**Kick-off: electric fixed-wing VTOL UAV airframe**

Our patrol crews inspect pipelines and power lines from tracks where nothing can take off on wheels. They need a small electric drone that flies on a wing but takes off and lands vertically, with a live forward view. It also brings batteries and spares to remote data loggers. We will build and repair it in our own workshop, 60 a year.

Targets:

- **Payload:** 1 kg, carried inside the fuselage.
- **Take-off mass:** at most 6.5 kg with the payload.
- **Flight:** at least one hour of cruise at 65 km/h, plus 60 s of hover for take-off and landing together, all with the payload on board.
- **Strength:** 3 g at the take-off mass limit, for gusts and pull-ups.
- **Span:** at most 2.3 m, because the landing spots are often narrow.
- **Transport:** it travels in our vans' racking, so no piece may be longer than 1.2 m once it is taken apart. One technician with hand tools puts it together in 30 minutes.
- **Ground:** short grass and gravel. With the motors stopped, every propeller stays at least 50 mm off the ground, however its shaft has come to rest.
- **Weather:** 0 to 35 °C, light rain.

Safety:

- A person standing beside it must be able to make all motors dead without opening the fuselage.
- If the power for forward flight fails, the aircraft must still land vertically under control.

It must accept:

- our stock video camera, 19 mm square with a 14 mm lens barrel, looking straight ahead
- four-cell lithium packs, 14.8 V nominal, which our chargers and field staff are set up for

Please come back with a layout, the load cases behind it, and a plain list of what still has to be tested.

# The design

**1. Turn the brief into loads**

I aim for 4.5 kg without payload. Summed piece by piece with 0.25 kg of wiring, my estimate is nearer 5.0 kg, so I fly 6.0 kg (59 N) with payload. The structure is sized at the limit: 6.5 kg × 9.81 × 3 = 191 N of lift, 96 N a side.

**2. Lift on four fixed rotors, cruise on one pusher**

Tilting rotors would need fewer motors, but one stuck tilt joint costs the landing. Four fixed rotors and a pusher have no such joint. The pusher also leaves the nose to the camera.

Each lift motor takes 380 W. At 50% overall efficiency a 305 mm propeller gives (190² × 2 × 1.225 × 0.073)^(1/3) = 18.6 N. Four give 74 N: 1.3 times the loaded weight, 1.17 times at the 6.5 kg limit. That is thin even for short vertical legs in calm air: the lift motors must give 24 N each (1.5 × 64 N / 4), and they miss it. 24 N takes about 560 W, so 38 A a motor and 150 A in all, more than the 100 A fuse, the 120 A plugs and the 30 A contacts carry. Motor, pack, fuse, plugs and contacts for that have still to be chosen together.

**3. Spend the span on range**

The wing spans 2,021 mm, with a chord of 220 mm at the centre and 145 at the tip: 0.37 m². At 65 km/h the loaded lift coefficient is 59 / (200 Pa × 0.37) = 0.80, under the 1.2 or so at which such a wing stalls. A 1.5 m wing of equal area would pack shorter, but induced drag grows with 1/span², from 1.7 to 3.1 N.

**4. Let carbon carry the bending**

- **Main joiner, 16 × 14 mm.** The half wing's lift acts 0.47 m out: 45 N m / 166 mm³ = 271 MPa, ignoring relief from the wing's weight. I allow 400 MPa. A 12 × 10 tube would see 513 MPa.
- **Wing spar, 10 × 8 mm.** Where the joiner ends, 450 mm out, 13 N m / 58 mm³ = 224 MPa.
- **Rear joiner, 8 × 6 mm,** 63 mm behind the main one, keeps the wing from turning about it.

Two aluminium ties through the pod stop the wings sliding off.

**5. Place booms and rotors around each other**

The booms are 594 mm apart, which leaves 80 mm between lift discs and pod. The rear discs pass 21 mm behind the wing. Each boom is a 16 × 14 tube; a front rotor bends it with 18.6 N × 230 mm = 4.3 N m, or 26 MPa in the full section. Even tripled at the wiring holes, that is 78 of the 400 MPa I allow. The tail's load in a 3 g pull-up and the landing loads on the booms have still to be worked out.

Each boom lies in a saddle under a hard wing rib, held by two caps. A 3 mm pin keys it against turning, and another keys each motor mount.

The mount's pin hole is drilled 3 degrees askew, so that the lift motors lean outward; turned end for end, the same mount serves the other side. Upright rotors would yaw the aircraft by their drag alone, about 0.019 N m for each newton of thrust. The lean adds 0.3 m × sin 3° = 0.016.

**6. Keep the pusher out of the grass**

The shaft is 95 mm above the ground and a blade reaches 165 mm. Fixed blades would need legs about 120 mm long. I use a folding 13 × 8 inch propeller whose springs lay the blades aft when the shaft stops. Folded, it stays within 30.4 mm of the shaft.

As they open, the tips sweep past the rear lift discs. With all lift motors at one height the gap would be about 7 mm, so the rear motors stand 34.5 mm higher on risers. I estimate a least gap of 22 mm.

The skids touch only 46 mm apart. On them alone the aircraft could tip on gravel with its rotors turning, or sit back on its tail with only about 33 mm under the pusher. So a printed foot stands below each lift motor, level with the skids and 580 mm from the one across. Two screws hold it to the boom's cap. The four add about 75 g and 0.3 N of drag.

**7. Close the tail into an arch**

Separate fins with a tailplane need three control surfaces. Two fins leaning 45 degrees and joined by a bridge need two, and the bridge ties the boom ends together. The tail slides onto the booms; a slit collar takes out the play and an M3 cross bolt locks each side.

At 65 km/h each aileron or ruddervator needs about 0.06 N m at full throw (200 Pa × area × chord × an assumed hinge coefficient). The servos give 0.1 N m rated and 0.2 at stall, through equal 17 mm arms.

**8. Use two batteries**

Full lift draws 4 × 26 = 104 A, about 17 A per cell from a six-parallel lithium-ion pack. A 2 Ah lithium-polymer pack therefore feeds the rotors, and a 21 Ah lithium-ion pack the pusher. A regulator on the lift pack keeps the autopilot alive if the cruise pack fails. Each supply has an arming plug in the pod's side.

Both packs slide 25 mm aft to help balance a payload.

**9. Make wires join with the structure**

Six motor wires and the signals cross each wing root in one connector, and a second joins wing to boom. They mate unseen, so plug and socket have 0.5 mm of play a side and a 1 mm lead-in. The tail servo's lead runs inside the boom.

**10. Print the shells**

At 60 a year, foam-moulding tools for so many shapes are hard to justify, and laid-up shells take moulds and handwork. I print foaming ASA at 0.62 g/cm³, little over half the weight of plain ASA for the same wall. Foaming PLA prints more easily but softens near 60 °C, which a closed van can reach in summer sun; ASA holds to about 95 °C. It needs a closed, vented printer. Wing skins are 0.8 mm (two beads), pod walls 1.2. Sections stand upright and are under 220 mm tall; hatch and cover openings end at 45 degrees so that they need no support.

**Making**

- Foaming ASA, printed: nose, front and centre of the pod, hatches, wing sections, control surfaces, fins, corners, bridge, sleeve noses.
- PETG, printed: pod rear, root and boom ribs, fairings, skids, feet, covers, tail sleeves, collars, plug seats.
- ASA, printed: boom saddles.
- Aluminium 6061: motor mounts and caps milled, pusher cup turned, ties and horns laser-cut.
- Stainless wire: pushrods. Plywood, laser-cut: battery floor and trays. Foam, laser-cut: autopilot pad. FR4: power board.
- Bought: carbon tubes and rods, motors, propellers, servos, electronics, packs, connectors, fasteners.

**Assembly**

1. Glue the skids to the pod centre; build the avionics tray and slide it in.
2. Screw the nose to the pod front; pin and glue the front to the centre, lower in the battery floor, then pin and glue on the rear.
3. Fit ties, fairings, root sockets and pusher.
4. Thread the wing sections onto their spar, hang the ailerons, close with the tips, then fit servos and boom saddles.
5. Slide the wings onto the joiners and screw them to the ties.
6. Clamp on the booms with their motors and feet.
7. Build the tail arch with its servos, plug these into the booms, slide the tail on, bolt it and tighten the collars.
8. Slide in the power drawer, strap in the packs, check balance, close the hatches, fit the propellers.

For service, the nose comes off with two screws, the power board slides out under the battery hatch, and each servo has its own cover.

**Check against the brief**

| Target | Verdict |
|---|---|
| 1 kg inside | Missed for batteries, else to be tested with real loads: a strap and partial balance are provided, but only about 50 mm of floor is free behind the packs when they are set aft, and the packs' leads cross above it, so the load must be small and dense. 1 kg of cells fills about 0.47 litre, 127 mm high on 50 × 74 mm, so the pod needs a longer payload bay, balanced anew |
| 6.5 kg | 6.0 kg estimated; to be weighed |
| One hour at 65 km/h | To be tested: assumed drag 6.2 N × 18 m/s / 0.55 + 12 W = 215 W; 302 Wh × 0.85 gives 72 min; a pack near 0 °C gives less, so it must be flown cold too |
| 60 s of hover | To be tested: about 72 A, two thirds of 2 Ah gives 67 s; at the 6.5 kg limit 81 A leaves 59 s, so the new lift pack must hold more |
| 3 g | The wing's carbon holds on paper, the booms' tail load is still to be summed; printed and glued joints to be tested |
| Span 2.3 m | Met, 2,021 mm |
| Pieces 1.2 m | Met: a boom with its motors is 1,007 mm, or 1,139 with the front propeller turned along it |
| 30 minutes | To be tested: 24 screws, with threadlocker to renew |
| Propellers 50 mm clear | Met: 95 − 30.4 = 64 mm at the pusher; the rear feet, 310 mm behind the balance point, keep the aircraft off its tail |
| 0 to 35 °C, light rain | To be tested; coated lift controller and a belly drain |
| Motors dead from outside | Partly met: only with the rotors at rest, by pulling both plugs, one on each side of the pod; they sit low under the wing, between the front and rear rotors, so the crew must crouch and reach in. One pull-pin at a wing tip, clear of every disc, must open a power switch in each supply; if its lead breaks in flight both must stay closed, so the crew try the pin before each flight. The switches, for 150 A and 26 A, their place and the pin's contacts at the wing root have still to be worked out |
| Landing without cruise power | Partly provided for: the autopilot and rotors stay on, but the servos go dead with the cruise pack, so the rotors alone must catch the aircraft from cruise. The servos need a second supply from the lift pack; then to be tested |
| Camera | Met, in the nose: a 19.2 mm pocket and a 14.2 mm bore, facing ahead; the live picture's range has still to be tested |
| Four-cell packs | Met: both have four cells in series; the cruise pack is rated 14.4 V, so the chargers need their lithium-ion setting |

Weak spots:

- With payload the balance point moves forward, and each front rotor carries 16.1 of its 18.6 N. Yaw in the hover comes only from the rotors' drag and lean, and has still to be tested. The front rotors have too little thrust left for gusts until the stronger lift motors are in.
- The open pusher disc reaches 70 mm below the skids, so the autopilot may run it only above 3 m.
- A landing on one foot first twists the wing through its boom; drop tests must show what feet and ribs bear.
- Foamed skins dent under a thumb, and the weight and strength of the foamed ASA have still to be tested.
- The blind-mate connectors still need a supplier whose part fits the space.
- PETG softens near 80 °C, sooner than ASA. Unless a full-power run shows that the pod rear stays well below that beside its motor, it must be printed in plain ASA.

The model that follows doesn't have the stronger lift motors with their supply, the pull-pin with its switches, the servos' second supply or the longer payload bay yet. I won't release it for flight without the first three, nor for deliveries without the bay; mass, hover time and cruise time must then be summed again.

design.py (build123d, millimetres) builds the pieces and their assembly, and ends with product, the parts list, where each made piece names the folder of its shop programs. Its other words: bodies: what moves as one, the first standing still; joins: how the copies of a body hold; joints: a tree, each at 0 in the pose drawn; stops: copies that meet at the end of a range; loops: pins that close a linkage; springs: their two ends; cables: drawn only; order: each copy with the way it comes from, and how far; show: about six seconds of the product at work; in_place: wound, tied or threaded where it sits; yearly: how many are made in a year; spec: the ratings, loads, sizes and flows of such a product; drives: what moves each axis; tools: tool points with their payload; balances: it walks, flies, swims or balances. Part 1 of 4:

FILE: design.py
"""Twin-boom quadplane of 2021 mm span: four lift rotors, a folding pusher, ailerons and ruddervators.

x runs forward from the wing's leading edge, y to the left wing, z up from the skids.
The shells are printed in foaming ASA.
"""

import math
from functools import cache

from build123d import *


LEFT, RIGHT = 1, -1
SIDES = (LEFT, RIGHT)
CUT, COMMON = Mode.SUBTRACT, Mode.INTERSECT
UP = (Align.CENTER, Align.CENTER, Align.MIN)
DOWN = (Align.CENTER, Align.CENTER, Align.MAX)

# The shells are printed in foaming LW-ASA, which stands a hot van: at about this nozzle heat it swells to 1.7 times its volume, so it is fed at 58% of the flow.
FOAM_HEAT, FOAM_FLOW, FILAMENT_DENSITY = 250, 0.58, 1.07
FOAM_DENSITY = FOAM_FLOW * FILAMENT_DENSITY

# Fits
TUBE_PLAY = 0.3  # printed bore over a carbon tube
GLUE_GAP = 0.1
HATCH_GAP = 0.3
LEAD_IN = 0.4
M3, M3_CLEAR, M3_HEAD_ROOM = 3, 3.4, 6.4
INSERT_D, INSERT_L = 4, 6
MAGNET_D, MAGNET_H = 6, 3

# Wing
HALF_SPAN = 1010.5
WING_Z = 125
ROOT_CHORD, TIP_CHORD = 220, 145
THICKNESS, CAMBER, CAMBER_AT = 0.12, 0.04, 0.4  # NACA 4412
ROOT_INCIDENCE, TIP_INCIDENCE = 2.8, 0.2
TRAILING_EDGE = 1
SKIN, RIB = 0.8, 1.2  # two beads
HARD_SKIN, COVE_WALL = 1.6, 1  # of the PETG ribs, and in front of the control surfaces
FAIRING_THICKNESS = 0.128
ROOT_Y, ROOT_RIB_W = 75, 14
BOOM_Y, BOOM_RIB_W = 297, 36
AILERON_Y, OUTER_Y, TIP_Y = 527, 738, 950  # joints between printed sections
# y, leading edge, trailing edge, thickness, droop
TIP_ROWS = [(964, 0, -148, 0.119, 0.5), (977, -1, -146, 0.114, 2), (988, -3, -143, 0.105, 4.5), (997, -8, -138, 0.092, 7.5),
            (1004, -16, -131, 0.075, 10.5), (1008, -25, -123, 0.059, 12.5), (HALF_SPAN, -38, -111, 0.037, 14)]
# Carbon tubes across the span: x, height over the leading edge, diameter, bore
MAIN_JOINER, REAR_JOINER, SPAR = (-62, 5.3, 16, 14), (-125, 2.2, 8, 6), (-38, 4.7, 10, 8)
JOINER_L, SPAR_L, SPAR_END = 900, 700, 960
# Wing ties: x, height over the leading edge
TIES = [(-28, 3.4), (-170, -2.8)]
TIE_W, TIE_T, TIE_L, TIE_SCREW_Y, TIE_COVER = 12, 3, 174, 82, 2
TIE_WINDOW, TIE_WINDOW_PITCH = (64, 5), 72
WIRE_X, WIRE_Z, PHASE_PITCH = -95, 4, 22  # the wiring runs between the joiners
ROOT_PLUG = (38, 12, 11)  # at the wing roots and over the booms; no maker's sizes are known
BOOM_PLUG, BOOM_PLUG_Z = (36, 12, 10), 122.5
MATE_DEPTH, MATE_PLAY, MATE_LEAD_IN = 5, 0.5, 1  # both mate blind: their contacts float in a shell with this play a side
SERVO_SOCKET, SERVO_PLUG = (18, 10.4, 4), (4, 8, 2.6)  # three-pin servo connector, JR type
LEAD_WAY, LEAD_WAY_T = 10, 5  # the hole and the channel that a servo's plug passes
# A pin clocks each section that only the spar runs through. Joint: x of the pin, x of the web or wall that bears its boss
WING_PINS = {AILERON_Y: (-129, REAR_JOINER[0]), OUTER_Y: (-106, -111), TIP_Y: (-108, -113)}
PIN_OUT, PIN_BOSS = 2.7, 3  # how far a pin stands out of its joint, and its boss about its axis
ANTENNA_X, ANTENNA_Y, ANTENNA_D = -54, 706, 8
BAY_X, BAY_Y, BAY_W, BAY_L, BAY_FLOOR, BAY_FRAME = -75, 682, 56, 84, -2.4, 4.6

# Control surfaces and their servos
HINGE_X, HINGE_Z = -118, 2.9
HINGE_ROD, HINGE_GAP, END_GAP = 3, 0.6, 0.6
END_RIB, LUG_T, LUG_W, ROD_SOCKET = 3, 4.8, 6.4, 8
AILERON_UP, AILERON_DOWN, RUDDER_UP = 22, 28, 35
RUDDER_DROOP = 42  # unpowered, both hang inward at the end of their throw
SERVO_L, SERVO_T, SERVO_H = 23, 12, 24  # 12 g servo
SERVO_TABS, TAB_T, TAB_DROP, SHAFT_OFFSET = 32.5, 2, 4, 5.5
ARM, ARM_T, ARM_AT = 17, 2, 5.5  # arm and horn are equally long
HORN_HOLE, HORN_END, HORN_TOP, HORN_FOOT, HORN_TENONS = 2.2, 3.2, 0.5, -7.5, [(-5, -10.5), (-13.5, -19)]
LINK_L, LINK_END, BALL_D, BALL_W, PUSHROD_D, PUSHROD_L = 46.5, 14, 4.8, 5, 2, 32
AILERON_SERVO_Y, RUDDER_SERVO_Y = 585, 72
COVER_W, COVER_L, COVER_SHIFT, COVER_FLAT, COVER_SCREW_IN = 37, 59, -4.5, 8, 5
COVER_SEAT, PILOT_D = 1, 1.8

# Booms and rotors
BOOM_Z, BOOM_D, BOOM_BORE, BOOM_L, BOOM_FRONT = 100, 16, 14, 1000, 238
BOOM_END = BOOM_FRONT - BOOM_L
ROTOR_X = (224, -372)
ROTOR_LEAN = 3  # degrees outward, to help the yaw
RISER_L, RISER_THREAD = 35, 8  # the rear lift motors stand on risers, clear of the pusher's blades as these swing open
RISER_SEAT_D, RISER_SEAT = 6.8, 0.5  # spot faces in the mount locate them
MOTOR_RISE = (0, RISER_L - RISER_SEAT)
MOTOR_LEAD_X, MOTOR_LEAD_D = 40, 8.5  # from a rotor's axis to its lead hole in the boom, and that hole
CAP_X, KEY_X = (-20, -146), -52
KEY_D, KEY_L, KEY_HOLE, KEY_Z = 3, 8, 3.1, 6  # a pin through the boom's wall keys the saddle and each motor mount
PLUG_SEAT, PLUG_SEAT_Z, PLUG_SEAT_WINDOW = (38, 12), 6.2, (30, 7.5)
CAP_L, CAP_W, CAP_EAR, CAP_RIDGE, CAP_H, CAP_R = 28, 32, 4, 18, 10, 5
CLAMP_GAP, CAP_SCREWS, CORNER_R = 1, (18, 24), 4
FOOT_L, FOOT_EAR, FOOT_STEM = 11, 8, (24, 7)  # a foot's head fits between the screws of its cap
FOOT_SEAT = -CLAMP_GAP / 2 - CAP_EAR - FOOT_EAR  # of its own screws, below the boom's axis
MOUNT_L, MOUNT_TOP, MOUNT_PLATE, COUNTERBORE = 34, 15, 3.5, 6
MOTOR_HOLES = [(12.5, 0), (-12.5, 0), (0, 9.5), (0, -9.5)]  # motor base 25 x 19, M3
SADDLE_TOP, SADDLE_NOSE, SADDLE_TAIL, SADDLE_WAIST, SADDLE_FLANGE = 117.5, 9, -176, 20, 2
SADDLE_HOLE_L = 10  # in the rib; the inserts lie flush at its mouth and bear on the saddle
SADDLE_POCKET, SADDLE_POCKET_X = (40, 14, 7), (-24, -143)
LIFT_STATOR, PUSHER_STATOR = (35, 10), (40, 8)  # sizes 3510 and 4108
MOTOR_H, MOTOR_BASE, SHAFT_D, AIR_GAP, BELL_WALL = 26, 5.5, 4, 0.3, 2.8
PROP_SCREWS, HUB_D, HUB_H = 12, 22, 6  # propeller seat: two M3, 12 apart
LIFT_PROP, PUSHER_PROP = (305, 152), (330, 203)  # 12 x 6 and 13 x 8 inches
SHAFT_END = 1  # inside the motor's base
# Share of the radius, chord, thickness
BLADE_ROWS = [(0.05, 14, 4.4), (0.2, 22, 3.6), (0.35, 28, 3), (0.5, 28, 2.6), (0.65, 25, 2.2), (0.8, 20, 1.8), (0.92, 14, 1.4), (1, 6, 1)]
# The pusher's blades fold aft: standard folding roots 8 wide on 3 mm pins, in a 42 mm yoke
YOKE, YOKE_W, FORK_ROOT, BLADE_PIN, SHANK, SHANK_L, FORK_PLAY = 42, 16, 10, 3, 8, 14, 0.1
FOLDING_ROWS = [(0.19, 7, 6), *BLADE_ROWS[2:]]
BLADE_OPEN, BLADE_STOP, STOP_REACH = 90, 93, 7  # degrees from folded, running and at the forward stop; that stop's edge from the pin
SPRING_WIRE, SPRING_D, SPRING_COILS, SPRING_PRELOAD = 0.7, 7, 8, 60  # mean diameter; degrees wound with the blade folded
SPRING_ANCHOR, SPRING_HOOK, ARBOR_D = 8, 10, 5.6  # the legs' reach along yoke and blade
SPRING_L = (SPRING_COILS + 1) * SPRING_WIRE

# Tail; along a fin, y runs from the boom's axis toward the bridge
LEAN, BRIDGE_Z, CORNER_RADIUS = 45, 297, 60
CORNER_CUT = CORNER_RADIUS * math.tan(math.radians(LEAN / 2))
FIN_TOP = (BRIDGE_Z - BOOM_Z) / math.sin(math.radians(LEAN)) - CORNER_CUT
BRIDGE_HALF = BOOM_Y - (BRIDGE_Z - BOOM_Z) / math.tan(math.radians(LEAN)) - CORNER_CUT
FIN_ROOT = 35
FIN_LEAD, FIN_CHORD, FIN_THICK = (-635, -704), (201, 106), (18.5, 11)  # at the boom, at the top
RUDDER_X, FIN_SPAR_X, FIN_SPAR_D, FIN_SOCKET = -764, -737, 4, 14
SLEEVE_ROWS = [(-630, 9.8), (-646, 11.8), (-670, 12.8), (-705, 13), (-750, 13), (-785, 12.2), (-815, 9.6), (-835, 6.4), (-846, 3)]
COLLAR_X, COLLAR_L, COLLAR_D = -696, 16, 21
SLEEVE_SPLIT = COLLAR_X + COLLAR_L / 2 + 0.3
COLLAR_EARS, COLLAR_TOP, COLLAR_SCREW_Y, ACCESS_D = 13, 29, 23, 12
COLLAR_BORE, COLLAR_SLIT = 16.2, 3  # the slit can take 0.9 off the bore, and stays open when the collar grips
HEAD_SEAT, NUT_SEAT = 6, -3.5
LOCK_X, LOCK_SEAT, LOCK_L = -715.5, -11, 30  # the cross bolt through sleeve and boom, from below
FIN_PIN_X = -672

# Pod: x, half width, belly, back, height of the waist, fullness above it, fullness below it
NOSE_ROWS = [(370, 8.5, 63, 80, 71.5, 2, 2), (362, 18, 53.5, 89.5, 71.5, 2, 2), (348, 27.5, 43.5, 99.5, 71.5, 2.05, 2.05),
             (328, 37, 33.5, 109.5, 71.5, 2.1, 2.1), (300, 46.5, 23.5, 119, 71.5, 2.15, 2.15), (268, 54.5, 15.5, 127.5, 71.5, 2.2, 2.2),
             (244, 59, 11.7, 132.4, 72, 2.25, 2.25), (222, 62.4, 9.2, 136, 72.4, 2.27, 2.27)]
FRONT_ROWS = [NOSE_ROWS[-1], (188, 65.9, 7, 140.3, 73.2, 2.3, 2.3), (148, 68.1, 6, 143.8, 74, 2.3, 2.3), (103, 69, 6, 146.5, 75, 2.3, 2.3),
              (54, 69, 6, 148, 75.5, 2.3, 2.3), (6, 69, 6, 149, 76, 2.3, 2.3)]
CENTRE_ROWS = [FRONT_ROWS[-1], (-30, 68.5, 7, 149.5, 77, 2.35, 2.3), (-65, 67.5, 10, 149.5, 80, 2.45, 2.3),
               (-100, 65, 16, 148, 84, 2.55, 2.3), (-136, 61, 26, 145, 89, 2.65, 2.3)]
REAR_ROWS = [CENTRE_ROWS[-1], (-163, 55.5, 36, 141, 92, 2.7, 2.25), (-190, 47, 48, 135, 94, 2.6, 2.2),
             (-217, 35.5, 60.5, 126.5, 95, 2.35, 2.1), (-243, 21.5, 73.5, 116.5, 95, 2, 2)]
POD_WALL, FRAME_W, FRAME_T, FRAME_RAMP = 1.2, 8, 4, 16
PIN_D, PIN_L, PIN_INSET, PIN_ANGLES = 2, 8, 4.5, (-90, 20, 160)
POD_END, PUSHER_Z = REAR_ROWS[-1][0], REAR_ROWS[-1][4]
CUP_FLANGE, CUP_FLOOR, CUP_D, CUP_BORE, CUP_L, CUP_SCREW_AT = 43, 3, 37.8, 31.5, 14, 9
CUP_SCREW_R, CUP_SCREW_ANGLES, CUP_HOLE = 21.8, (30, 150, 270), 8
# The pusher's leads leave the rim of its base and slant into the tail cone: their angle about the shaft, the hole, x and radius outside and inside
PUSHER_LEAD_ANGLE, PUSHER_LEAD_HOLE, PUSHER_LEAD_RUN = 330, 8, [(POD_END - CUP_FLOOR - MOTOR_BASE / 2, 35.5), (-204, 13)]
NOSE_SCREW_Y, NOSE_LUG, DRAIN_X, DRAIN_D = 52, 5, -3, 3
HATCH_FRONT, HATCH_HALF, HATCH_SILL, HATCH_CORNER, SILL_W = 208, 49, 114, 12, 4.5
HATCH_SCREW_X, TAB_HALF, TAB_END, TAB_SEAT, HATCH_VENT_X = -3, 10, -12, 144, 104
LID_FRONT, LID_END, LID_HALF, LID_SILL = -22, -150, 25, 139  # the avionics hatch
INLET_TIP, INLET_MOUTH, INLET_W, INLET_FLOOR = -42, -80, 22, 142
HATCH_MAGNETS = [(HATCH_FRONT - 6.5, side * 22) for side in SIDES]
LID_MAGNETS = [(-29, 0), (-142, 0)]
SKID_X, SKID_Y, SKID_W, SKID_SPLAY = (-128, 4), 27, 8, 14
CAMERA_BODY, CAMERA_SEAT, LENS_D = 19, 356, 14  # 19 mm micro camera
PITOT_Z, PITOT_TIP, PITOT_L, PITOT_D = 40, 412, 130, 4
PITOT_END, STATIC_HOLES = PITOT_TIP - PITOT_L, 4 * PITOT_D  # the static holes lie so far behind the tip
NIPPLE_D, TOTAL_NIPPLE, STATIC_ROOT, STATIC_NIPPLE, STATIC_ANGLE = 2, 5, 8, 12, 30

# Inside the pod
PLY, RAIL = 3, 1.6
FLOOR_X, FLOOR_W, FLOOR_Z, FLOOR_RAIL_Y = (26, 194), 76, 22, 28
CRUISE_PACK, LIFT_PACK = (111, 74, 68), (105, 34, 29)
CRUISE_X, LIFT_X = 157, 142  # they put the centre of gravity at a third of the mean chord
PAYLOAD_X, PACK_SLIDE = 50, 25  # the payload rides behind the packs, which slide aft in their straps to balance it
STRAP_W, STRAP_T, PACK_STRAP_X = 20, 1, (155, 115)  # both straps lie on both packs wherever these are set
STRAP_X = (*PACK_STRAP_X, PAYLOAD_X)
HOOK_T, FLOOR_PAD, PACK_PAD = 2, (160, 16), (80, 25)  # hook-and-loop tape keeps packs and payload from sliding
TRAY_X, TRAY_W, TRAY_Z, TRAY_RAIL_Y = (-128, -2), 104, 84, 46
STANDOFF, STUD = 6, 6  # hexagon standoff M3, male and female
POWER_TRAY_X, POWER_TRAY_W, POWER_TRAY_Z, POWER_RAIL_Y = (-72, -2), 88, FLOOR_Z + PLY + STANDOFF, 40
DRAWER_PLAY, DRAWER_SCREW_X, TONGUE_W = 0.4, 15, 16  # the power tray is a drawer, held by one screw under the battery hatch
BOARD_X, BOARD_SIZE, BOARD_T, BOARD_R, BOARD_HOLES, POLE_HOLE = -41, (56, 80), 1.6, 3, (48, 72), 4.5
ESC, ESC_HOLES = (46, 44, 7), 30.5  # stack pattern 30.5 x 30.5, M3
HEAT_SINK, SINK_BASE, SINK_FIN, SINK_FINS = (42, 22, 12), 3, 1, 6
PUSHER_ESC, PUSHER_ESC_X = (50, 23, 9), -149  # on the tray's tail, between the air's inlet and its outlets
REGULATOR, REGULATOR_AT = (24, 14, 5), (-52, 35)
AUTOPILOT, AUTOPILOT_X, PAD_T = (54, 39, 17), -40, 3
# Body and pole pitch: EC5 in the lift rail, under the tray on the left; XT60 in the cruise rail, on the tray on the right
XT = {LEFT: (21, 21, 10.4), RIGHT: (16, 16, 8.4)}
XT_POLES, XT_Y = {LEFT: 10.5, RIGHT: 7.2}, {LEFT: 22, RIGHT: 38}
XT_Z = {LEFT: TRAY_Z - XT[LEFT][2] / 2, RIGHT: TRAY_Z + PLY + XT[RIGHT][2] / 2}
ARMING_X, ARMING_Y, ARMING_Z = -75, 67, 70
FUSE = (41, 12, 8.4)  # MIDI fuse, taped to the lift pack's side
# The cables' windows in the avionics tray: x, y, length, width
TRAY_WINDOWS = [(-33, -36, 22, 20), (-67, -33, 34, 22), (-106, -33, 32, 18), (-80, 0, 12, 19), (-102, 33, 40, 18)]
GPS, GPS_X, GPS_Z = (22, 22, 8), 285, 100  # in the nose, away from the hatch magnets and the lift current
AIRSPEED, AIRSPEED_AT = (20, 16, 8), (236, 0, 22)
RADIO = (30, 28, 7)
# Terminals on the power board, from its centre
BOARD_PADS = {"battery+": (12, -25.4), "battery-": (12, -25.4 + XT_POLES[RIGHT]), "pusher+": (-15.4, -25.4), "pusher-": (-15.4, -25.4 + XT_POLES[RIGHT]),
              "right wing": (23, 2), "left wing": (23, 18), "autopilot": (-23, 11), "signals": (-23, 24)}


# ---------------------------------------------------------------- features


def block(x, y, z, mode=Mode.ADD):
    """A block between two values on each axis."""
    with Locations((sum(x) / 2, sum(y) / 2, sum(z) / 2)):
        Box(abs(x[1] - x[0]), abs(y[1] - y[0]), abs(z[1] - z[0]), mode=mode)


def cone(a, b, d_a, d_b=None, mode=Mode.ADD):
    """A cylinder from point a to point b, or a cone if it has two diameters."""
    a, b = Vector(a), Vector(b)
    with Locations(Plane(a, z_dir=b - a)):
        if d_b is None:
            Cylinder(d_a / 2, (b - a).length, align=UP, mode=mode)
        else:
            Cone(d_a / 2, d_b / 2, (b - a).length, align=UP, mode=mode)


def outline(points, plane):
    with BuildSketch(plane) as sketch:
        Polygon(*points, align=None)
    return sketch.sketch


def prism(points, z, mode=Mode.ADD):
    """An outline in plan, between two heights."""
    extrude(outline(points, Plane.XY.offset(z[0])), z[1] - z[0], dir=(0, 0, 1), mode=mode)


def side_prism(points, y, mode=Mode.ADD):
    """An outline seen from the side, between two stations across."""
    extrude(outline(points, Plane.XZ.offset(-y[0])), y[1] - y[0], dir=(0, 1, 0), mode=mode)


def span_bore(x, z, y, d):
    """A bore along the span with a lead-in at its first end."""
    cone((x, y[0], z), (x, y[1], z), d, mode=CUT)
    cone((x, y[0], z), (x, y[0] + math.copysign(LEAD_IN, y[1] - y[0]), z), d + 2 * LEAD_IN, d, mode=CUT)


def octagon(x, y, width, length, flat=COVER_FLAT):
    """A cover's outline: its ends run in at 45 degrees, so that the opening prints upright."""
    shoulder = length / 2 - (width - flat) / 2
    half = [(flat / 2, -length / 2), (width / 2, -shoulder), (width / 2, shoulder), (flat / 2, length / 2)]
    return [(x + u, y + v) for u, v in half + [(-u, -v) for u, v in half]]


def both_sides(half):
    return half + [(x, -y) for x, y in reversed(half)]


def grid(x, y, pitch_x, pitch_y):
    return [(x + i * pitch_x / 2, y + j * pitch_y / 2) for i in (1, -1) for j in (1, -1)]


def other_hand(part):
    with BuildPart() as mirrored:
        add(part)
        mirror(about=Plane.XZ, mode=Mode.REPLACE)
    return mirrored.part


# ---------------------------------------------------------------- aerofoils
# A station is (y, leading edge, chord, thickness, camber, incidence, rise).


def wing_station(y, thickness=THICKNESS):
    share = y / HALF_SPAN
    return (y, 0, ROOT_CHORD + (TIP_CHORD - ROOT_CHORD) * share, thickness, CAMBER, ROOT_INCIDENCE + (TIP_INCIDENCE - ROOT_INCIDENCE) * share, 0)


def fin_station(y):
    lead, chord, thick = (a + (b - a) * y / FIN_TOP for a, b in (FIN_LEAD, FIN_CHORD, FIN_THICK))
    return (y, lead, chord, thick / chord, 0, 0, 0)


def foil_point(station, t):
    """The NACA four-digit outline: t is the root of the share of the chord, negative on the underside."""
    y, lead, chord, thickness, camber, incidence, rise = station
    u = t * t
    half = 5 * thickness * chord * (0.2969 * abs(t) - 0.126 * u - 0.3516 * u**2 + 0.2843 * u**3 - 0.1036 * u**4) + TRAILING_EDGE * u / 2
    mean = camber * chord * (1 - ((u - CAMBER_AT) / (CAMBER_AT if u < CAMBER_AT else 1 - CAMBER_AT)) ** 2)
    return Vector(lead - u * chord, y, rise + mean - u * chord * math.tan(math.radians(incidence)) + math.copysign(half, t))


def foil_heights(station, x):
    """Underside and top at x."""
    t = math.sqrt((station[1] - x) / station[2])
    return foil_point(station, -t).Z, foil_point(station, t).Z


def foil_sides(station, wall, start, steps):
    """Top and underside from start to the trailing edge, or the inside of a skin of that wall."""
    end = 1
    while wall and (foil_point(station, end) - foil_point(station, -end)).Z < 2 * wall + TRAILING_EDGE:
        end -= 0.0005

    def inset(t):
        way = (foil_point(station, t + 1e-5) - foil_point(station, t - 1e-5)).normalized()
        return foil_point(station, t) + Vector(-way.Z, 0, way.X) * wall

    sides = []
    for side in (1, -1):
        step = side * (end - start) / steps
        places = [side * start + k * step for k in range(steps + 1)]
        ways = [(inset(t + 1e-3) - inset(t - 1e-3)) * (step / 2e-3) for t in (places[0], places[-1])]
        sides.append(Edge.make_spline([inset(t) for t in places], ways, parameters=list(range(steps + 1)), scale=False))
    return sides


def foil(station, wall=0):
    top, under = foil_sides(station, wall, 0, 8)
    return Wire([top, Edge.make_line(top @ 1, under @ 1), under])


def panel(station, y0, y1, wall=0):
    return Solid.make_loft([foil(station(y), wall) for y in (y0, y1)], ruled=True)


def nose_radius(station, hinge_x):
    under, top = foil_heights(station, hinge_x)
    return (top - under) / 2


def flap(station, hinge, y0, y1, wall=0):
    """A control surface: the aerofoil behind the hinge, with a round nose about it."""
    wires = []
    for y in (y0, y1):
        here = (*station(y)[:6], hinge[1] - sum(foil_heights(station(y), hinge[0])) / 2)
        top, under = foil_sides(here, wall, math.sqrt((here[1] - hinge[0]) / here[2]), 3)
        nose = Edge.make_three_point_arc(under @ 0, (hinge[0] + nose_radius(here, hinge[0]) - wall, y, hinge[1]), top @ 0)
        wires.append(Wire([top, Edge.make_line(top @ 1, under @ 1), under, nose]))
    return Solid.make_loft(wires, ruled=True)


def cove(station, hinge, y0, y1, wall=0):
    """Cuts away what a control surface takes, with lips short enough for its throw."""
    x, z = hinge
    r0, r1 = (nose_radius(station(y), x) for y in (y0, y1))
    lip0, lip1 = (x + 0.3 * r + 2.2 + wall for r in (r0, r1))
    prism([(lip0, y0), (lip1, y1), (x - 120, y1), (x - 120, y0)], (-30, 30), CUT)
    cone((x, y0, z), (x, y1, z), 2 * (r0 + HINGE_GAP + wall), 2 * (r1 + HINGE_GAP + wall), CUT)


def tube_web(tube, y0, y1, wall=SKIN, sleeve_end=None):
    """Leaves a shear web and a sleeve for a carbon tube standing in a section's hollow."""
    x, z, d = tube[0], tube[1], tube[2] + TUBE_PLAY + 2 * wall
    block((x - wall / 2, x + wall / 2), (y0 - 1, y1 + 1), (-30, 30), CUT)
    cone((x, y0 - 1, z), (x, sleeve_end or y1 + 1, z), d, mode=CUT)
    if sleeve_end:
        cone((x, sleeve_end, z), (x, sleeve_end + d * 0.6, z), d, 2 * wall, CUT)


def tube_bore(tube, y0, y1):
    span_bore(tube[0], tube[1], (y0, y1), tube[2] + TUBE_PLAY)


def rib_window(x, z, length, height, y0, thickness=RIB):
    with BuildSketch(Plane.XZ.offset(-y0)) as window:
        with Locations((x, z)):
            SlotOverall(length, height)
    extrude(window.sketch, thickness + 0.5, dir=(0, 1, 0), mode=CUT)


def wing_pin_at(joint):
    x = WING_PINS[joint][0]
    return x, sum(foil_heights(wing_station(joint), x)) / 2


def pin_boss(joint, outboard=False):
    """Leaves a pin's boss in a section's hollow: it stands on the outboard section's rib, and grows out of a web in the inboard one."""
    x, web = WING_PINS[joint]
    edge, foot = x + math.copysign(PIN_BOSS, x - web), joint + PIN_OUT - PIN_L - RIB
    if outboard:
        block((web, edge), (joint, joint + PIN_OUT + 0.3 + RIB), (-30, 30), CUT)
    else:
        prism([(web, foot - abs(edge - web)), (edge, foot), (edge, joint + 2), (web, joint + 2)], (-30, 30), CUT)


def joint_pin_hole(x, z, joint, outboard=False):
    span_bore(x, z, (joint, joint + PIN_OUT + 0.4 if outboard else joint + PIN_OUT - PIN_L), PIN_D + 2 * GLUE_GAP)


# ---------------------------------------------------------------- servo bays


def servo_x(hinge):
    return hinge[0] + LINK_L + SHAFT_OFFSET


def cover_outline(hinge, y, grow=0):
    return octagon(servo_x(hinge), y + COVER_SHIFT, COVER_W + 2 * grow, COVER_L + 2 * grow)


def cover_screws(x, y, length):
    return [(x, y + way * (length / 2 - COVER_SCREW_IN)) for way in (1, -1)]


def servo_pocket(hinge, y):
    """The servo lies on its side in a pocket of its own outline, with its output outboard under a gable that prints upright."""
    x, play = servo_x(hinge), 0.2
    half, tabs, aft = SERVO_L / 2 + play, SERVO_TABS / 2 + play, -SHAFT_OFFSET - 9
    tab0, tab1 = -TAB_DROP - TAB_T - play, -TAB_DROP + play
    pocket = [(half, -SERVO_H - play), (half, tab0), (tabs, tab0), (tabs, tab1), (half, 1), (-5, 17.5), (aft, 8),
              (aft, 4), (-half, play), (-tabs, tab1), (-tabs, tab0), (-half, tab0), (-half, -SERVO_H - play)]
    seat = hinge[1] - SERVO_T / 2
    prism(cover_outline(hinge, y, play), (-30, seat), CUT)
    prism([(x + u, y + v) for u, v in pocket], (seat - 1, seat + SERVO_T + GLUE_GAP), CUT)
    cone((x - 7, y - SERVO_H + 3.5, hinge[1]), (x - 17, y - SERVO_H - 17, hinge[1]), LEAD_WAY, mode=CUT)
    for sx, sy in cover_screws(x, y + COVER_SHIFT, COVER_L):
        cone((sx, sy, seat - 1), (sx, sy, seat + 7.5), PILOT_D, mode=CUT)


def cover_holes(screws, seat):
    for x, y in screws:
        cone((x, y, seat + 1), (x, y, seat - 9), 2.5, mode=CUT)
        cone((x, y, seat - COVER_SEAT), (x, y, seat - 9), 4.8, mode=CUT)


def servo_cover(skin, hinge, y):
    seat, shaft = hinge[1] - SERVO_T / 2, hinge[0] + LINK_L
    with BuildPart() as cover:
        add(skin)
        prism(cover_outline(hinge, y), (-30, seat), COMMON)
        block((shaft - 10.5, shaft + 16), (y + ARM_AT - 0.6, y + ARM_AT + ARM_T + 0.6), (-30, 30), CUT)
        block((shaft + 8, shaft + 16), (y + ARM_AT, y + ARM_AT + ARM_T + BALL_W), (-30, 30), CUT)  # room for the ball link at full throw
        cover_holes(cover_screws(servo_x(hinge), y + COVER_SHIFT, COVER_L), seat)
    return cover.part


def control_surface(station, hinge, y0, y1, horn_y=None):
    x, z = hinge
    with BuildPart() as hollow:
        add(flap(station, hinge, y0 + RIB, y1 + 1, SKIN))
        tube_web((x, z, HINGE_ROD), y0, y1 + 1)
        if horn_y:
            prism([(x, horn_y - 22), (x, horn_y + ARM_T + 2), (x - 22, horn_y + ARM_T + 2), (x - 22, horn_y - 2)], (-30, 30), CUT)
    with BuildPart() as surface:
        add(flap(station, hinge, y0, y1))
        add(hollow.part, mode=CUT)
        tube_bore((x, z, HINGE_ROD), y0, y1 + 1)
        if horn_y:
            for front, rear in HORN_TENONS:
                block((x + front + GLUE_GAP, x + rear - GLUE_GAP), (horn_y - GLUE_GAP, horn_y + ARM_T + GLUE_GAP), (-30, z + HORN_TOP), CUT)
    return surface.part


# ---------------------------------------------------------------- wing

AILERON_HINGE, RUDDER_HINGE = (HINGE_X, HINGE_Z), (RUDDER_X, 0)
INNER_Y, MIDDLE_Y = ROOT_Y + ROOT_RIB_W, BOOM_Y + BOOM_RIB_W / 2
AILERON_SPLIT = OUTER_Y + LUG_T + END_GAP
PHASE_X = (WIRE_X + PHASE_PITCH / 2, WIRE_X - PHASE_PITCH / 2)
SADDLE_SCREWS = [p for x in CAP_X for p in grid(x, 0, *CAP_SCREWS)]


def tie_slot(tie, y):
    x, z = tie
    block((x - TIE_W / 2 - 0.15, x + TIE_W / 2 + 0.15), y, (z - TIE_T / 2 - 0.25, z + TIE_T / 2 + 0.05), CUT)


def plug_room(y, grow):
    block((WIRE_X - ROOT_PLUG[0] / 2 - grow, WIRE_X + ROOT_PLUG[0] / 2 + grow), y, (WIRE_Z - ROOT_PLUG[2] / 2 - grow, WIRE_Z + ROOT_PLUG[2] / 2 + grow), CUT)


@cache
def make_root_fairing_left():
    """The raised band between pod and wing; it belongs to the pod."""
    station = lambda y: wing_station(y, FAIRING_THICKNESS)
    # Its top skin ends with a bead's thickness
    seam = [(x, pod_half_width(x, WING_Z + foil_heights(station(45), x)[1] - 1)) for x in (-3, -7, -13, *range(-20, -201, -15))]
    with BuildSketch(Plane.XY) as feather:
        with BuildLine():
            Spline(*seam)
            Polyline(seam[-1], (seam[-1][0], 0), (seam[0][0], 0), seam[0])
        make_face()
    with BuildPart() as hollow:
        add(panel(station, 10, ROOT_Y - 2.1, HARD_SKIN))
        for tube in (MAIN_JOINER, REAR_JOINER):
            tube_web(tube, ROOT_Y - ROOT_PLUG[1] + 2, ROOT_Y, RIB)
        plug_room((ROOT_Y - ROOT_PLUG[1], ROOT_Y), RIB)
    with BuildPart() as fairing:
        add(panel(station, 14, ROOT_Y))
        add(hollow.part, mode=CUT)
        for tube in (MAIN_JOINER, REAR_JOINER):
            tube_bore(tube, ROOT_Y, 0)
        for tie in TIES:
            tie_slot(tie, (0, ROOT_Y + 1))
        plug_room((ROOT_Y - ROOT_PLUG[1] - 1, ROOT_Y + 1), GLUE_GAP)
        for rows in (CENTRE_ROWS, REAR_ROWS):
            add(pod_body(rows, -GLUE_GAP).translate((0, 0, -WING_Z)), mode=CUT)
        extrude(feather.sketch, 30, both=True, mode=CUT)
    return fairing.part


@cache
def make_root_rib_left():
    with BuildPart() as hollow:
        add(panel(wing_station, ROOT_Y + 2.1, INNER_Y + 1, HARD_SKIN))
        for tube in (MAIN_JOINER, REAR_JOINER):
            tube_web(tube, ROOT_Y, INNER_Y + 1, RIB)
        for x, z in TIES:
            block((x - 8, x + 8), (ROOT_Y, INNER_Y + 2), (z - 6, 30), CUT)
        plug_room((ROOT_Y, ROOT_Y + ROOT_PLUG[1]), RIB)
    with BuildPart() as rib:
        add(panel(wing_station, ROOT_Y, INNER_Y))
        add(hollow.part, mode=CUT)
        for tube in (MAIN_JOINER, REAR_JOINER):
            tube_bore(tube, ROOT_Y, INNER_Y + 1)
        plug_room((ROOT_Y - 1, INNER_Y + 1), GLUE_GAP)
        for x, z in TIES:
            tie_slot((x, z), (ROOT_Y - 1, INNER_Y + 1))
            cone((x, TIE_SCREW_Y, z - 3.4), (x, TIE_SCREW_Y, 30), M3_CLEAR, mode=CUT)
            cone((x, TIE_SCREW_Y, z + TIE_T / 2 + TIE_COVER), (x, TIE_SCREW_Y, 30), 7, mode=CUT)
    return rib.part


@cache
def make_inner_wing_left():
    end = BOOM_Y - BOOM_RIB_W / 2
    with BuildPart() as hollow:
        add(panel(wing_station, INNER_Y + RIB, end + 1, SKIN))
        for tube in (SPAR, MAIN_JOINER, REAR_JOINER):
            tube_web(tube, INNER_Y, end + 1)
    with BuildPart() as section:
        add(panel(wing_station, INNER_Y, end))
        add(hollow.part, mode=CUT)
        for tube in (MAIN_JOINER, REAR_JOINER):
            tube_bore(tube, INNER_Y, end + 1)
        tube_bore(SPAR, end, INNER_Y + RIB)
        rib_window(WIRE_X, WIRE_Z, 40, 12, INNER_Y)
    return section.part


@cache
def make_boom_rib_left():
    """The hard band of the wing that carries a boom."""
    start, pad, half = BOOM_Y - BOOM_RIB_W / 2, SADDLE_TOP - WING_Z, ROOT_PLUG[0] / 2 + GLUE_GAP
    with BuildPart() as hollow:
        add(panel(wing_station, start + RIB, MIDDLE_Y + 1, HARD_SKIN))
        for tube in (SPAR, MAIN_JOINER, REAR_JOINER):
            tube_web(tube, start, MIDDLE_Y + 1, RIB)
        for x in sorted({x for x, _ in SADDLE_SCREWS}):
            block((x - 4.5, x + 4.5), (start, MIDDLE_Y + 2), (-30, 30), CUT)
        for way in (1, -1):  # cheeks for the boom's socket
            block((WIRE_X + way * half, WIRE_X + way * (half + HARD_SKIN)), (start, MIDDLE_Y + 2), (-30, 30), CUT)
    with BuildPart() as rib:
        add(panel(wing_station, start, MIDDLE_Y))
        side_prism([(-2, -1), (-5, pad), (SADDLE_TAIL + 8, pad), (SADDLE_TAIL + 4, -5), (WIRE_X, 0)], (start, MIDDLE_Y))
        add(hollow.part, mode=CUT)
        for tube in (SPAR, MAIN_JOINER, REAR_JOINER):
            tube_bore(tube, start, MIDDLE_Y + 1)
        rib_window(WIRE_X, WIRE_Z, 36, 12, start)
        block((WIRE_X - half, WIRE_X + half), (BOOM_Y - ROOT_PLUG[2] / 2 - 0.3, MIDDLE_Y + 1), (pad - 1, 0), CUT)
        for x, y in SADDLE_SCREWS:
            cone((x, BOOM_Y + y, -12), (x, BOOM_Y + y, pad + SADDLE_HOLE_L), INSERT_D, mode=CUT)
    return rib.part


@cache
def make_middle_wing_left():
    stop = JOINER_L / 2 + 0.5
    with BuildPart() as hollow:
        add(panel(wing_station, MIDDLE_Y + RIB, AILERON_Y + 1, SKIN))
        tube_web(SPAR, MIDDLE_Y, AILERON_Y + 1)
        for tube in (MAIN_JOINER, REAR_JOINER):
            tube_web(tube, MIDDLE_Y, AILERON_Y + 1, sleeve_end=stop + 0.8)
        pin_boss(AILERON_Y)
    with BuildPart() as section:
        add(panel(wing_station, MIDDLE_Y, AILERON_Y))
        add(hollow.part, mode=CUT)
        tube_bore(SPAR, MIDDLE_Y, AILERON_Y + 1)
        for x, z, d, _ in (MAIN_JOINER, REAR_JOINER):
            tube_bore((x, z, d), MIDDLE_Y, stop)
            cone((x, stop, z), (x, stop + d * 0.55, z), d + TUBE_PLAY, 1, CUT)
        rib_window(WIRE_X, WIRE_Z, 40, 12, MIDDLE_Y)
        joint_pin_hole(*wing_pin_at(AILERON_Y), AILERON_Y)
    return section.part


@cache
def make_bay_wing_left():
    """The section with the aileron servo, the radio bay and the antenna."""
    frame = BAY_FLOOR + BAY_FRAME
    with BuildPart() as hollow:
        add(panel(wing_station, AILERON_Y + END_RIB + SKIN, OUTER_Y + 1, SKIN))
        cove(wing_station, AILERON_HINGE, AILERON_Y, OUTER_Y + 2, COVE_WALL)
        tube_web(SPAR, AILERON_Y, OUTER_Y + 1)
        pin_boss(OUTER_Y)
        # The servo's block grows out of a web
        prism(octagon(servo_x(AILERON_HINGE), AILERON_SERVO_Y + COVER_SHIFT, COVER_W + 2 * RIB, COVER_L + 11, RIB), (-30, 30), CUT)
        block((servo_x(AILERON_HINGE) - RIB / 2, servo_x(AILERON_HINGE) + RIB / 2), (AILERON_Y, AILERON_SERVO_Y), (-30, 30), CUT)
        loft([outline(octagon(BAY_X, BAY_Y, BAY_W + 4, BAY_L + 2 * grow), Plane.XY.offset(z)) for grow, z in ((9, frame - 9), (0, frame))], ruled=True, mode=CUT)
    with BuildPart() as section:
        add(panel(wing_station, AILERON_Y, OUTER_Y))
        cove(wing_station, AILERON_HINGE, AILERON_Y + END_RIB, OUTER_Y + 1)
        add(hollow.part, mode=CUT)
        tube_bore(SPAR, AILERON_Y, OUTER_Y + 1)
        span_bore(HINGE_X, HINGE_Z, (AILERON_Y + END_RIB, AILERON_Y - 1), HINGE_ROD + 2 * GLUE_GAP)
        rib_window(WIRE_X + 6, WIRE_Z, 36, 10, AILERON_Y, END_RIB + SKIN)
        joint_pin_hole(*wing_pin_at(AILERON_Y), AILERON_Y, outboard=True)
        joint_pin_hole(*wing_pin_at(OUTER_Y), OUTER_Y)
        servo_pocket(AILERON_HINGE, AILERON_SERVO_Y)
        prism(octagon(BAY_X, BAY_Y, BAY_W + 0.4, BAY_L + 0.4), (-30, BAY_FLOOR), CUT)
        prism(octagon(BAY_X, BAY_Y, BAY_W - 8, BAY_L - 20), (-30, frame + 1), CUT)
        for x, y in cover_screws(BAY_X, BAY_Y, BAY_L):
            cone((x, y, BAY_FLOOR - 1), (x, y, frame + 1), PILOT_D, mode=CUT)
        cone((ANTENNA_X, ANTENNA_Y, 8), (ANTENNA_X, ANTENNA_Y, 30), ANTENNA_D + 2 * GLUE_GAP, mode=CUT)
    return section.part


@cache
def make_outer_wing_left():
    reach = nose_radius(wing_station(OUTER_Y), HINGE_X) + HINGE_GAP + SKIN / 2
    with BuildPart() as hollow:
        add(panel(wing_station, OUTER_Y + RIB, TIP_Y + 1, SKIN))
        cove(wing_station, AILERON_HINGE, OUTER_Y, TIP_Y + 2, COVE_WALL)
        tube_web(SPAR, OUTER_Y, TIP_Y + 1)
        pin_boss(OUTER_Y, outboard=True)
        pin_boss(TIP_Y)
    with BuildPart() as section:
        add(panel(wing_station, OUTER_Y, TIP_Y))
        cove(wing_station, AILERON_HINGE, OUTER_Y - 1, TIP_Y + 1)
        # The lug for the middle of the hinge rod
        block((HINGE_X, HINGE_X + reach), (OUTER_Y, OUTER_Y + LUG_T), (HINGE_Z - LUG_W / 2, HINGE_Z + LUG_W / 2))
        cone((HINGE_X, OUTER_Y, HINGE_Z), (HINGE_X, OUTER_Y + LUG_T, HINGE_Z), LUG_W)
        add(hollow.part, mode=CUT)
        tube_bore(SPAR, OUTER_Y, TIP_Y + 1)
        span_bore(HINGE_X, HINGE_Z, (OUTER_Y + LUG_T, OUTER_Y - 1), HINGE_ROD + 2 * GLUE_GAP)
        rib_window(-75, WIRE_Z, 50, 9, OUTER_Y)
        joint_pin_hole(*wing_pin_at(OUTER_Y), OUTER_Y, outboard=True)
        joint_pin_hole(*wing_pin_at(TIP_Y), TIP_Y)
    return section.part


@cache
def make_wing_tip_left():
    root = wing_station(TIP_Y)
    stations = [root] + [(y, lead, lead - trail, thick, CAMBER * (lead - trail) / root[2], root[5], -droop) for y, lead, trail, thick, droop in TIP_ROWS]
    ridge = (stations[3][0], -14, 110, 0.006, CAMBER, root[5], stations[3][6] + 1)
    with BuildPart() as hollow:
        add(Solid.make_loft([foil(s, RIB) for s in stations[:3]] + [foil(ridge)], ruled=True))
        block((10, -200), (TIP_Y - 1, TIP_Y + RIB), (-40, 40), CUT)
        tube_web(SPAR, TIP_Y, HALF_SPAN, RIB, sleeve_end=SPAR_END + 1)
        cone((HINGE_X, TIP_Y, HINGE_Z), (HINGE_X, TIP_Y + ROD_SOCKET + 2, HINGE_Z), 8, mode=CUT)
        pin_boss(TIP_Y, outboard=True)
    with BuildPart() as tip:
        add(Solid.make_loft([foil(s) for s in stations]))
        add(hollow.part, mode=CUT)
        tube_bore(SPAR, TIP_Y, SPAR_END + 0.3)
        cone((SPAR[0], SPAR_END + 0.3, SPAR[1]), (SPAR[0], SPAR_END + 5.3, SPAR[1]), SPAR[2] + TUBE_PLAY, 1, CUT)
        span_bore(HINGE_X, HINGE_Z, (TIP_Y, TIP_Y + ROD_SOCKET + 0.3), HINGE_ROD + 2 * GLUE_GAP)
        rib_window(-75, WIRE_Z, 50, 8, TIP_Y)
        joint_pin_hole(*wing_pin_at(TIP_Y), TIP_Y, outboard=True)
    return tip.part


@cache
def make_inner_aileron_left():
    with BuildPart() as aileron:
        add(control_surface(wing_station, AILERON_HINGE, AILERON_Y + END_RIB + END_GAP, AILERON_SPLIT, AILERON_SERVO_Y + ARM_AT))
        block((HINGE_X + 20, HINGE_X - LUG_W / 2 - 0.8), (OUTER_Y - END_GAP, AILERON_SPLIT + 1), (-30, 30), CUT)
    return aileron.part


@cache
def make_outer_aileron_left():
    return control_surface(wing_station, AILERON_HINGE, AILERON_SPLIT, TIP_Y - END_GAP)


@cache
def make_wing_servo_cover_left():
    return servo_cover(panel(wing_station, AILERON_Y, OUTER_Y), AILERON_HINGE, AILERON_SERVO_Y)


@cache
def make_bay_cover_left():
    with BuildPart() as cover:
        add(panel(wing_station, AILERON_Y, OUTER_Y))
        prism(octagon(BAY_X, BAY_Y, BAY_W, BAY_L), (-30, BAY_FLOOR), COMMON)
        cover_holes(cover_screws(BAY_X, BAY_Y, BAY_L), BAY_FLOOR)
        with BuildSketch(Plane.XY.offset(BAY_FLOOR)):  # they let the air at the radio's underside
            with Locations((BAY_X, BAY_Y)), GridLocations(0, 7, 1, 3):
                SlotOverall(RADIO[0] - 6, 4)
        extrude(amount=-10, mode=CUT)
    return cover.part


def make_root_fairing_right():
    return other_hand(make_root_fairing_left())


def make_root_rib_right():
    return other_hand(make_root_rib_left())


def make_inner_wing_right():
    return other_hand(make_inner_wing_left())


def make_boom_rib_right():
    return other_hand(make_boom_rib_left())


def make_middle_wing_right():
    return other_hand(make_middle_wing_left())


def make_bay_wing_right():
    return other_hand(make_bay_wing_left())


def make_outer_wing_right():
    return other_hand(make_outer_wing_left())


def make_wing_tip_right():
    return other_hand(make_wing_tip_left())


def make_inner_aileron_right():
    return other_hand(make_inner_aileron_left())


def make_outer_aileron_right():
    return other_hand(make_outer_aileron_left())


def make_wing_servo_cover_right():
    return other_hand(make_wing_servo_cover_left())


def make_bay_cover_right():
    return other_hand(make_bay_cover_left())


def make_wing_tie():
    """A flat bar through the pod; a screw through each root rib holds the wings on their joiners."""
    with BuildPart() as tie:
        with BuildSketch():
            RectangleRounded(TIE_W, TIE_L, 3)
            with GridLocations(0, 2 * TIE_SCREW_Y, 1, 2):
                Circle(M3 / 2, mode=CUT)
            with GridLocations(0, TIE_WINDOW_PITCH, 1, 2):
                SlotOverall(*TIE_WINDOW, rotation=90, mode=CUT)
        extrude(amount=TIE_T)
    return tie.part


def make_control_horn():
    """Drawn about the hinge line, with two tenons for the glue."""
    tenons = [corner for front, rear in HORN_TENONS[::-1] for corner in ((rear, HORN_FOOT), (rear, HORN_TOP), (front, HORN_TOP), (front, HORN_FOOT))]
    corners = [(-HORN_END, -ARM), *tenons, (HORN_END, -ARM)]
    with BuildPart() as horn:
        with BuildSketch():
            with BuildLine():
                Polyline(*corners)
                ThreePointArc(corners[-1], (0, -ARM - HORN_END), corners[0])
            make_face()
            with Locations((0, -ARM)):
                Circle(HORN_HOLE / 2, mode=CUT)
        extrude(amount=ARM_T, dir=(0, 0, 1))
    return horn.part


def make_pushrod():
    with BuildPart() as rod:
        Cylinder(PUSHROD_D / 2, PUSHROD_L, align=UP)
    return rod.part

# ---------------------------------------------------------------- booms


def make_boom_saddle():
    """Drawn about the boom's axis, below the leading edge."""
    front, rear, half, waist = CAP_X[0], CAP_X[1], CAP_W / 2, SADDLE_WAIST / 2
    reach, top = CAP_L / 2 + 1, SADDLE_TOP - BOOM_Z
    plan = both_sides([(SADDLE_NOSE, 5), (front + reach, half), (front - reach, half), (front - reach - 10, waist),
                       (rear + reach + 10, waist), (rear + reach, half), (rear - reach, half), (SADDLE_TAIL, 5)])
    with BuildPart() as saddle:
        with BuildSketch(Plane.XY.offset(CLAMP_GAP / 2)) as sketch:
            Polygon(*plan, align=None)
            fillet(sketch.vertices(), CORNER_R)
            with Locations(SADDLE_SCREWS):
                Circle(M3_CLEAR / 2, mode=CUT)
        extrude(amount=top - CLAMP_GAP / 2)
        with BuildSketch(Plane.XY.offset(top)):  # it closes the rib's underside round the plug
            with Locations((WIRE_X, 0)):
                RectangleRounded(ROOT_PLUG[0] + 10, BOOM_RIB_W, CORNER_R)
        extrude(amount=-SADDLE_FLANGE)
        with BuildSketch():  # it guides the plug's seat as the boom is lifted in
            with Locations((WIRE_X, 0)):
                RectangleRounded(*(size + 2 * MATE_PLAY for size in PLUG_SEAT), 2)
        extrude(amount=top, mode=CUT)
        with BuildSketch(Plane.XY.offset(top)):
            with Locations([(x, 0) for x in SADDLE_POCKET_X]):
                SlotOverall(*SADDLE_POCKET[:2])
        extrude(amount=-SADDLE_POCKET[2], mode=CUT)
        cone((SADDLE_NOSE + 1, 0, 0), (SADDLE_TAIL - 1, 0, 0), BOOM_D, mode=CUT)
        for end, way in ((SADDLE_NOSE, 1), (SADDLE_TAIL, -1)):
            side_prism([(end - way * 8.5, 0), (end + way, 0), (end + way, 10)], (-half, half), CUT)
        cone((KEY_X, 0, 0), (KEY_X, 0, KEY_Z + KEY_L + 0.3), KEY_D + 2 * GLUE_GAP, mode=CUT)
    return saddle.part


def make_plug_seat():
    """Drawn about the boom's axis."""
    with BuildPart() as seat:
        with BuildSketch(Plane.XY.offset(PLUG_SEAT_Z)):
            RectangleRounded(*PLUG_SEAT, 2)
            SlotOverall(*PLUG_SEAT_WINDOW, mode=CUT)
        extrude(amount=BOOM_PLUG_Z - BOOM_PLUG[1] - BOOM_Z - PLUG_SEAT_Z)
        Cylinder((BOOM_D + GLUE_GAP) / 2, 2 * PLUG_SEAT[0], rotation=(0, 90, 0), mode=CUT)
    return seat.part


def make_motor_mount():
    """Drawn about the boom's axis, under the motor."""
    with BuildPart() as mount:
        with BuildSketch(Plane.XY.offset(CLAMP_GAP / 2)):
            RectangleRounded(MOUNT_L, CAP_W, CORNER_R)
            with GridLocations(*CAP_SCREWS, 2, 2):
                Circle(M3 / 2, mode=CUT)
            with Locations(MOTOR_HOLES):
                Circle(M3_CLEAR / 2, mode=CUT)
        extrude(amount=MOUNT_TOP - CLAMP_GAP / 2)
        with Locations(MOTOR_HOLES):
            Cylinder(COUNTERBORE / 2, MOUNT_TOP - MOUNT_PLATE, align=UP, mode=CUT)
        with Locations((0, 0, MOUNT_TOP)), Locations(MOTOR_HOLES):
            Cylinder(RISER_SEAT_D / 2, RISER_SEAT, align=DOWN, mode=CUT)
        Cylinder(BOOM_D / 2, 2 * MOUNT_L, rotation=(0, 90, 0), mode=CUT)
        # The key stands upright in the boom, so its slanting hole makes the mount lean
        cone((0, 0, 0), Vector(0, 0, 2 * MOUNT_TOP).rotate(Axis.X, ROTOR_LEAN), KEY_HOLE, mode=CUT)
    return mount.part


def make_clamp_cap():
    """Drawn about the boom's axis."""
    with BuildPart() as cap:
        with BuildSketch(Plane.YZ) as section:
            with Locations((0, -CLAMP_GAP / 2)):
                Rectangle(CAP_RIDGE, CAP_H - CLAMP_GAP / 2, align=(Align.CENTER, Align.MAX))
                fillet(section.vertices().group_by(Axis.Y)[0], CAP_R)
                Rectangle(CAP_W, CAP_EAR, align=(Align.CENTER, Align.MAX))
            Circle(BOOM_D / 2, mode=CUT)
        extrude(amount=CAP_L / 2, both=True)
        fillet([e for e in cap.edges().filter_by(Axis.Z) if abs(e.center().Y) > CAP_W / 2 - 1], CORNER_R)
        with GridLocations(*CAP_SCREWS, 2, 2):
            Hole(M3_CLEAR / 2)
        with GridLocations(0, CAP_SCREWS[1], 1, 2):  # tapped for a foot
            Hole(M3 / 2)
    return cap.part


def make_motor_foot():
    """Drawn about the boom's axis, under a lift motor's cap; it leans with the motor and ends level with the skids."""
    lean, neck, thick = math.radians(ROTOR_LEAN), FOOT_L / 2, FOOT_STEM[1] / 2
    sole = (thick * math.sin(lean) - BOOM_Z) / math.cos(lean)
    ear, cheek, roof = FOOT_SEAT + FOOT_EAR, CAP_RIDGE / 2 + GLUE_GAP, -CAP_H - GLUE_GAP
    ramp = [(neck - 2, FOOT_SEAT + 2), (20, FOOT_SEAT + neck - 20), (20, sole - 1)]  # it prints head down
    head = [(2.5, FOOT_SEAT - 10), (8.5, FOOT_SEAT), (15.5, FOOT_SEAT), (15.5, ear), (cheek, ear), (cheek, roof + 2.8), (cheek - 2.8, roof)]
    with BuildPart() as foot:
        with BuildSketch(Plane.XY.offset(sole)):
            Ellipse(FOOT_STEM[0] / 2, thick)
        extrude(amount=FOOT_SEAT + 1 - sole)
        side_prism([*ramp, *[(-x, z) for x, z in reversed(ramp)]], (-CAP_W, CAP_W), COMMON)
        with BuildSketch(Plane.YZ):
            Polygon(*head, *[(-y, z) for y, z in reversed(head)], align=None)
        extrude(amount=neck, both=True)
        for side in SIDES:
            y = side * CAP_SCREWS[1] / 2
            cone((0, y, FOOT_SEAT - 1), (0, y, ear + 1), M3_CLEAR, mode=CUT)
    return foot.part


def make_pusher_mount():
    """A cup whose floor carries the motor; z runs into the pod."""
    with BuildPart() as cup:
        with BuildSketch(Plane.XZ):
            Polygon((CUP_HOLE / 2, 0), (CUP_FLANGE / 2, 0), (CUP_FLANGE / 2, CUP_FLOOR), (CUP_D / 2, CUP_FLOOR), (CUP_D / 2, CUP_L - 0.5),
                    (CUP_D / 2 - 0.5, CUP_L), (CUP_BORE / 2, CUP_L), (CUP_BORE / 2, CUP_FLOOR), (CUP_HOLE / 2, CUP_FLOOR), align=None)
        revolve(axis=Axis.Z)
        with Locations(MOTOR_HOLES):
            Cylinder(M3_CLEAR / 2, CUP_FLOOR, align=UP, mode=CUT)
        for angle in CUP_SCREW_ANGLES:
            cone((0, 0, CUP_SCREW_AT), Vector(CUP_D, 0, CUP_SCREW_AT).rotate(Axis.Z, angle), M3, mode=CUT)
    return cup.part


# ---------------------------------------------------------------- tail

FIN_SPAR, RUDDER_ROD = (FIN_SPAR_X, 0, FIN_SPAR_D), (RUDDER_X, 0, HINGE_ROD)
ROD_FOOT = FIN_ROOT - 18


@cache
def sleeve_body():
    """The streamlined sleeve round the boom's end, with the stub of the fin."""
    with BuildPart() as body:
        with BuildSketch(Plane.XY):
            with BuildLine():
                Spline(*[(x, -r) for x, r in SLEEVE_ROWS])
                Polyline((SLEEVE_ROWS[-1][0], -SLEEVE_ROWS[-1][1]), (SLEEVE_ROWS[-1][0], 0), (SLEEVE_ROWS[0][0], 0), (SLEEVE_ROWS[0][0], -SLEEVE_ROWS[0][1]))
            make_face()
        revolve(axis=Axis.X)
        add(panel(fin_station, 0, FIN_ROOT))
        cone((SLEEVE_ROWS[0][0] + 1, 0, 0), (BOOM_END, 0, 0), BOOM_D + TUBE_PLAY, mode=CUT)
    return body.part


def make_sleeve_nose():
    front = SLEEVE_ROWS[0][0]
    with BuildPart() as hollow:
        add(panel(fin_station, 14, FIN_ROOT - RIB, RIB))
        block((SLEEVE_SPLIT - 1, FIN_PIN_X + PIN_BOSS), (FIN_ROOT + PIN_OUT - PIN_L - RIB, FIN_ROOT), (-30, 30), CUT)
    with BuildPart() as nose:
        add(sleeve_body())
        block((SLEEVE_SPLIT, front + 1), (-30, 60), (-30, 30), COMMON)
        add(hollow.part, mode=CUT)
        cone((front, 0, 0), (front - LEAD_IN, 0, 0), BOOM_D + TUBE_PLAY + 2 * LEAD_IN, BOOM_D, CUT)
        joint_pin_hole(FIN_PIN_X, 0, FIN_ROOT)
    return nose.part


def make_tail_sleeve():
    """It shuts in the clamp, stops the boom's end, takes the cross bolt and carries the fin's rods."""
    floor, play = COLLAR_X - COLLAR_L / 2 - 0.3, 0.4
    lead_x, ears = servo_x(RUDDER_HINGE) - 10, (COLLAR_EARS + play) / 2
    with BuildPart() as sleeve:
        add(sleeve_body())
        block((SLEEVE_SPLIT, SLEEVE_ROWS[-1][0] - 1), (-30, 60), (-30, 30), COMMON)
        cone((SLEEVE_SPLIT + 1, 0, 0), (floor, 0, 0), COLLAR_D + play, mode=CUT)
        cone((floor, 0, 0), (floor - 3, 0, 0), COLLAR_D + play, BOOM_D - 1, CUT)
        side_prism(both_sides([(SLEEVE_SPLIT + 1, ears), (floor, ears), (floor - ears + 1, 1)]), (0, COLLAR_TOP + play), CUT)
        cone((COLLAR_X, COLLAR_SCREW_Y, -20), (COLLAR_X, COLLAR_SCREW_Y, 20), ACCESS_D, mode=CUT)
        cone((BOOM_END, 0, 0), (BOOM_END - 1.5, 0, 0), BOOM_D + TUBE_PLAY, BOOM_BORE - 0.5, CUT)
        cone((BOOM_END + 1, 0, 0), (BOOM_END - 28, 0, 0), BOOM_BORE, mode=CUT)
        cone((BOOM_END - 28, 0, 0), (BOOM_END - 62, 0, 0), BOOM_BORE, 3, CUT)
        # The cross bolt's insert is melted in from above and pulls against a shoulder
        cone((LOCK_X, LOCK_SEAT - 5, 0), (LOCK_X, LOCK_SEAT, 0), M3_HEAD_ROOM, mode=CUT)
        cone((LOCK_X, LOCK_SEAT, 0), (LOCK_X, FIN_ROOT, 0), M3_CLEAR, mode=CUT)
        cone((LOCK_X, LOCK_SEAT + LOCK_L - INSERT_L, 0), (LOCK_X, FIN_ROOT, 0), INSERT_D, mode=CUT)
        cone((LOCK_X, LOCK_SEAT + LOCK_L, 0), (LOCK_X, FIN_ROOT + 1, 0), INSERT_D + 1, mode=CUT)
        # With the tail off, the servo's plug drops down this channel into the bore and is drawn out at the front;
        # with the tail on, the lead lies in it over the boom and turns into the boom's end
        prism([(lead_x, 5), (lead_x, FIN_ROOT + 1), (lead_x - LEAD_WAY, FIN_ROOT + 1), (lead_x - LEAD_WAY, 14), (BOOM_END - 10, 14), (BOOM_END - 19, 5)], (-LEAD_WAY_T / 2, LEAD_WAY_T / 2), CUT)
        for x, z, d in (FIN_SPAR, RUDDER_ROD):
            span_bore(x, z, (FIN_ROOT, ROD_FOOT), d + 2 * GLUE_GAP)
    return sleeve.part
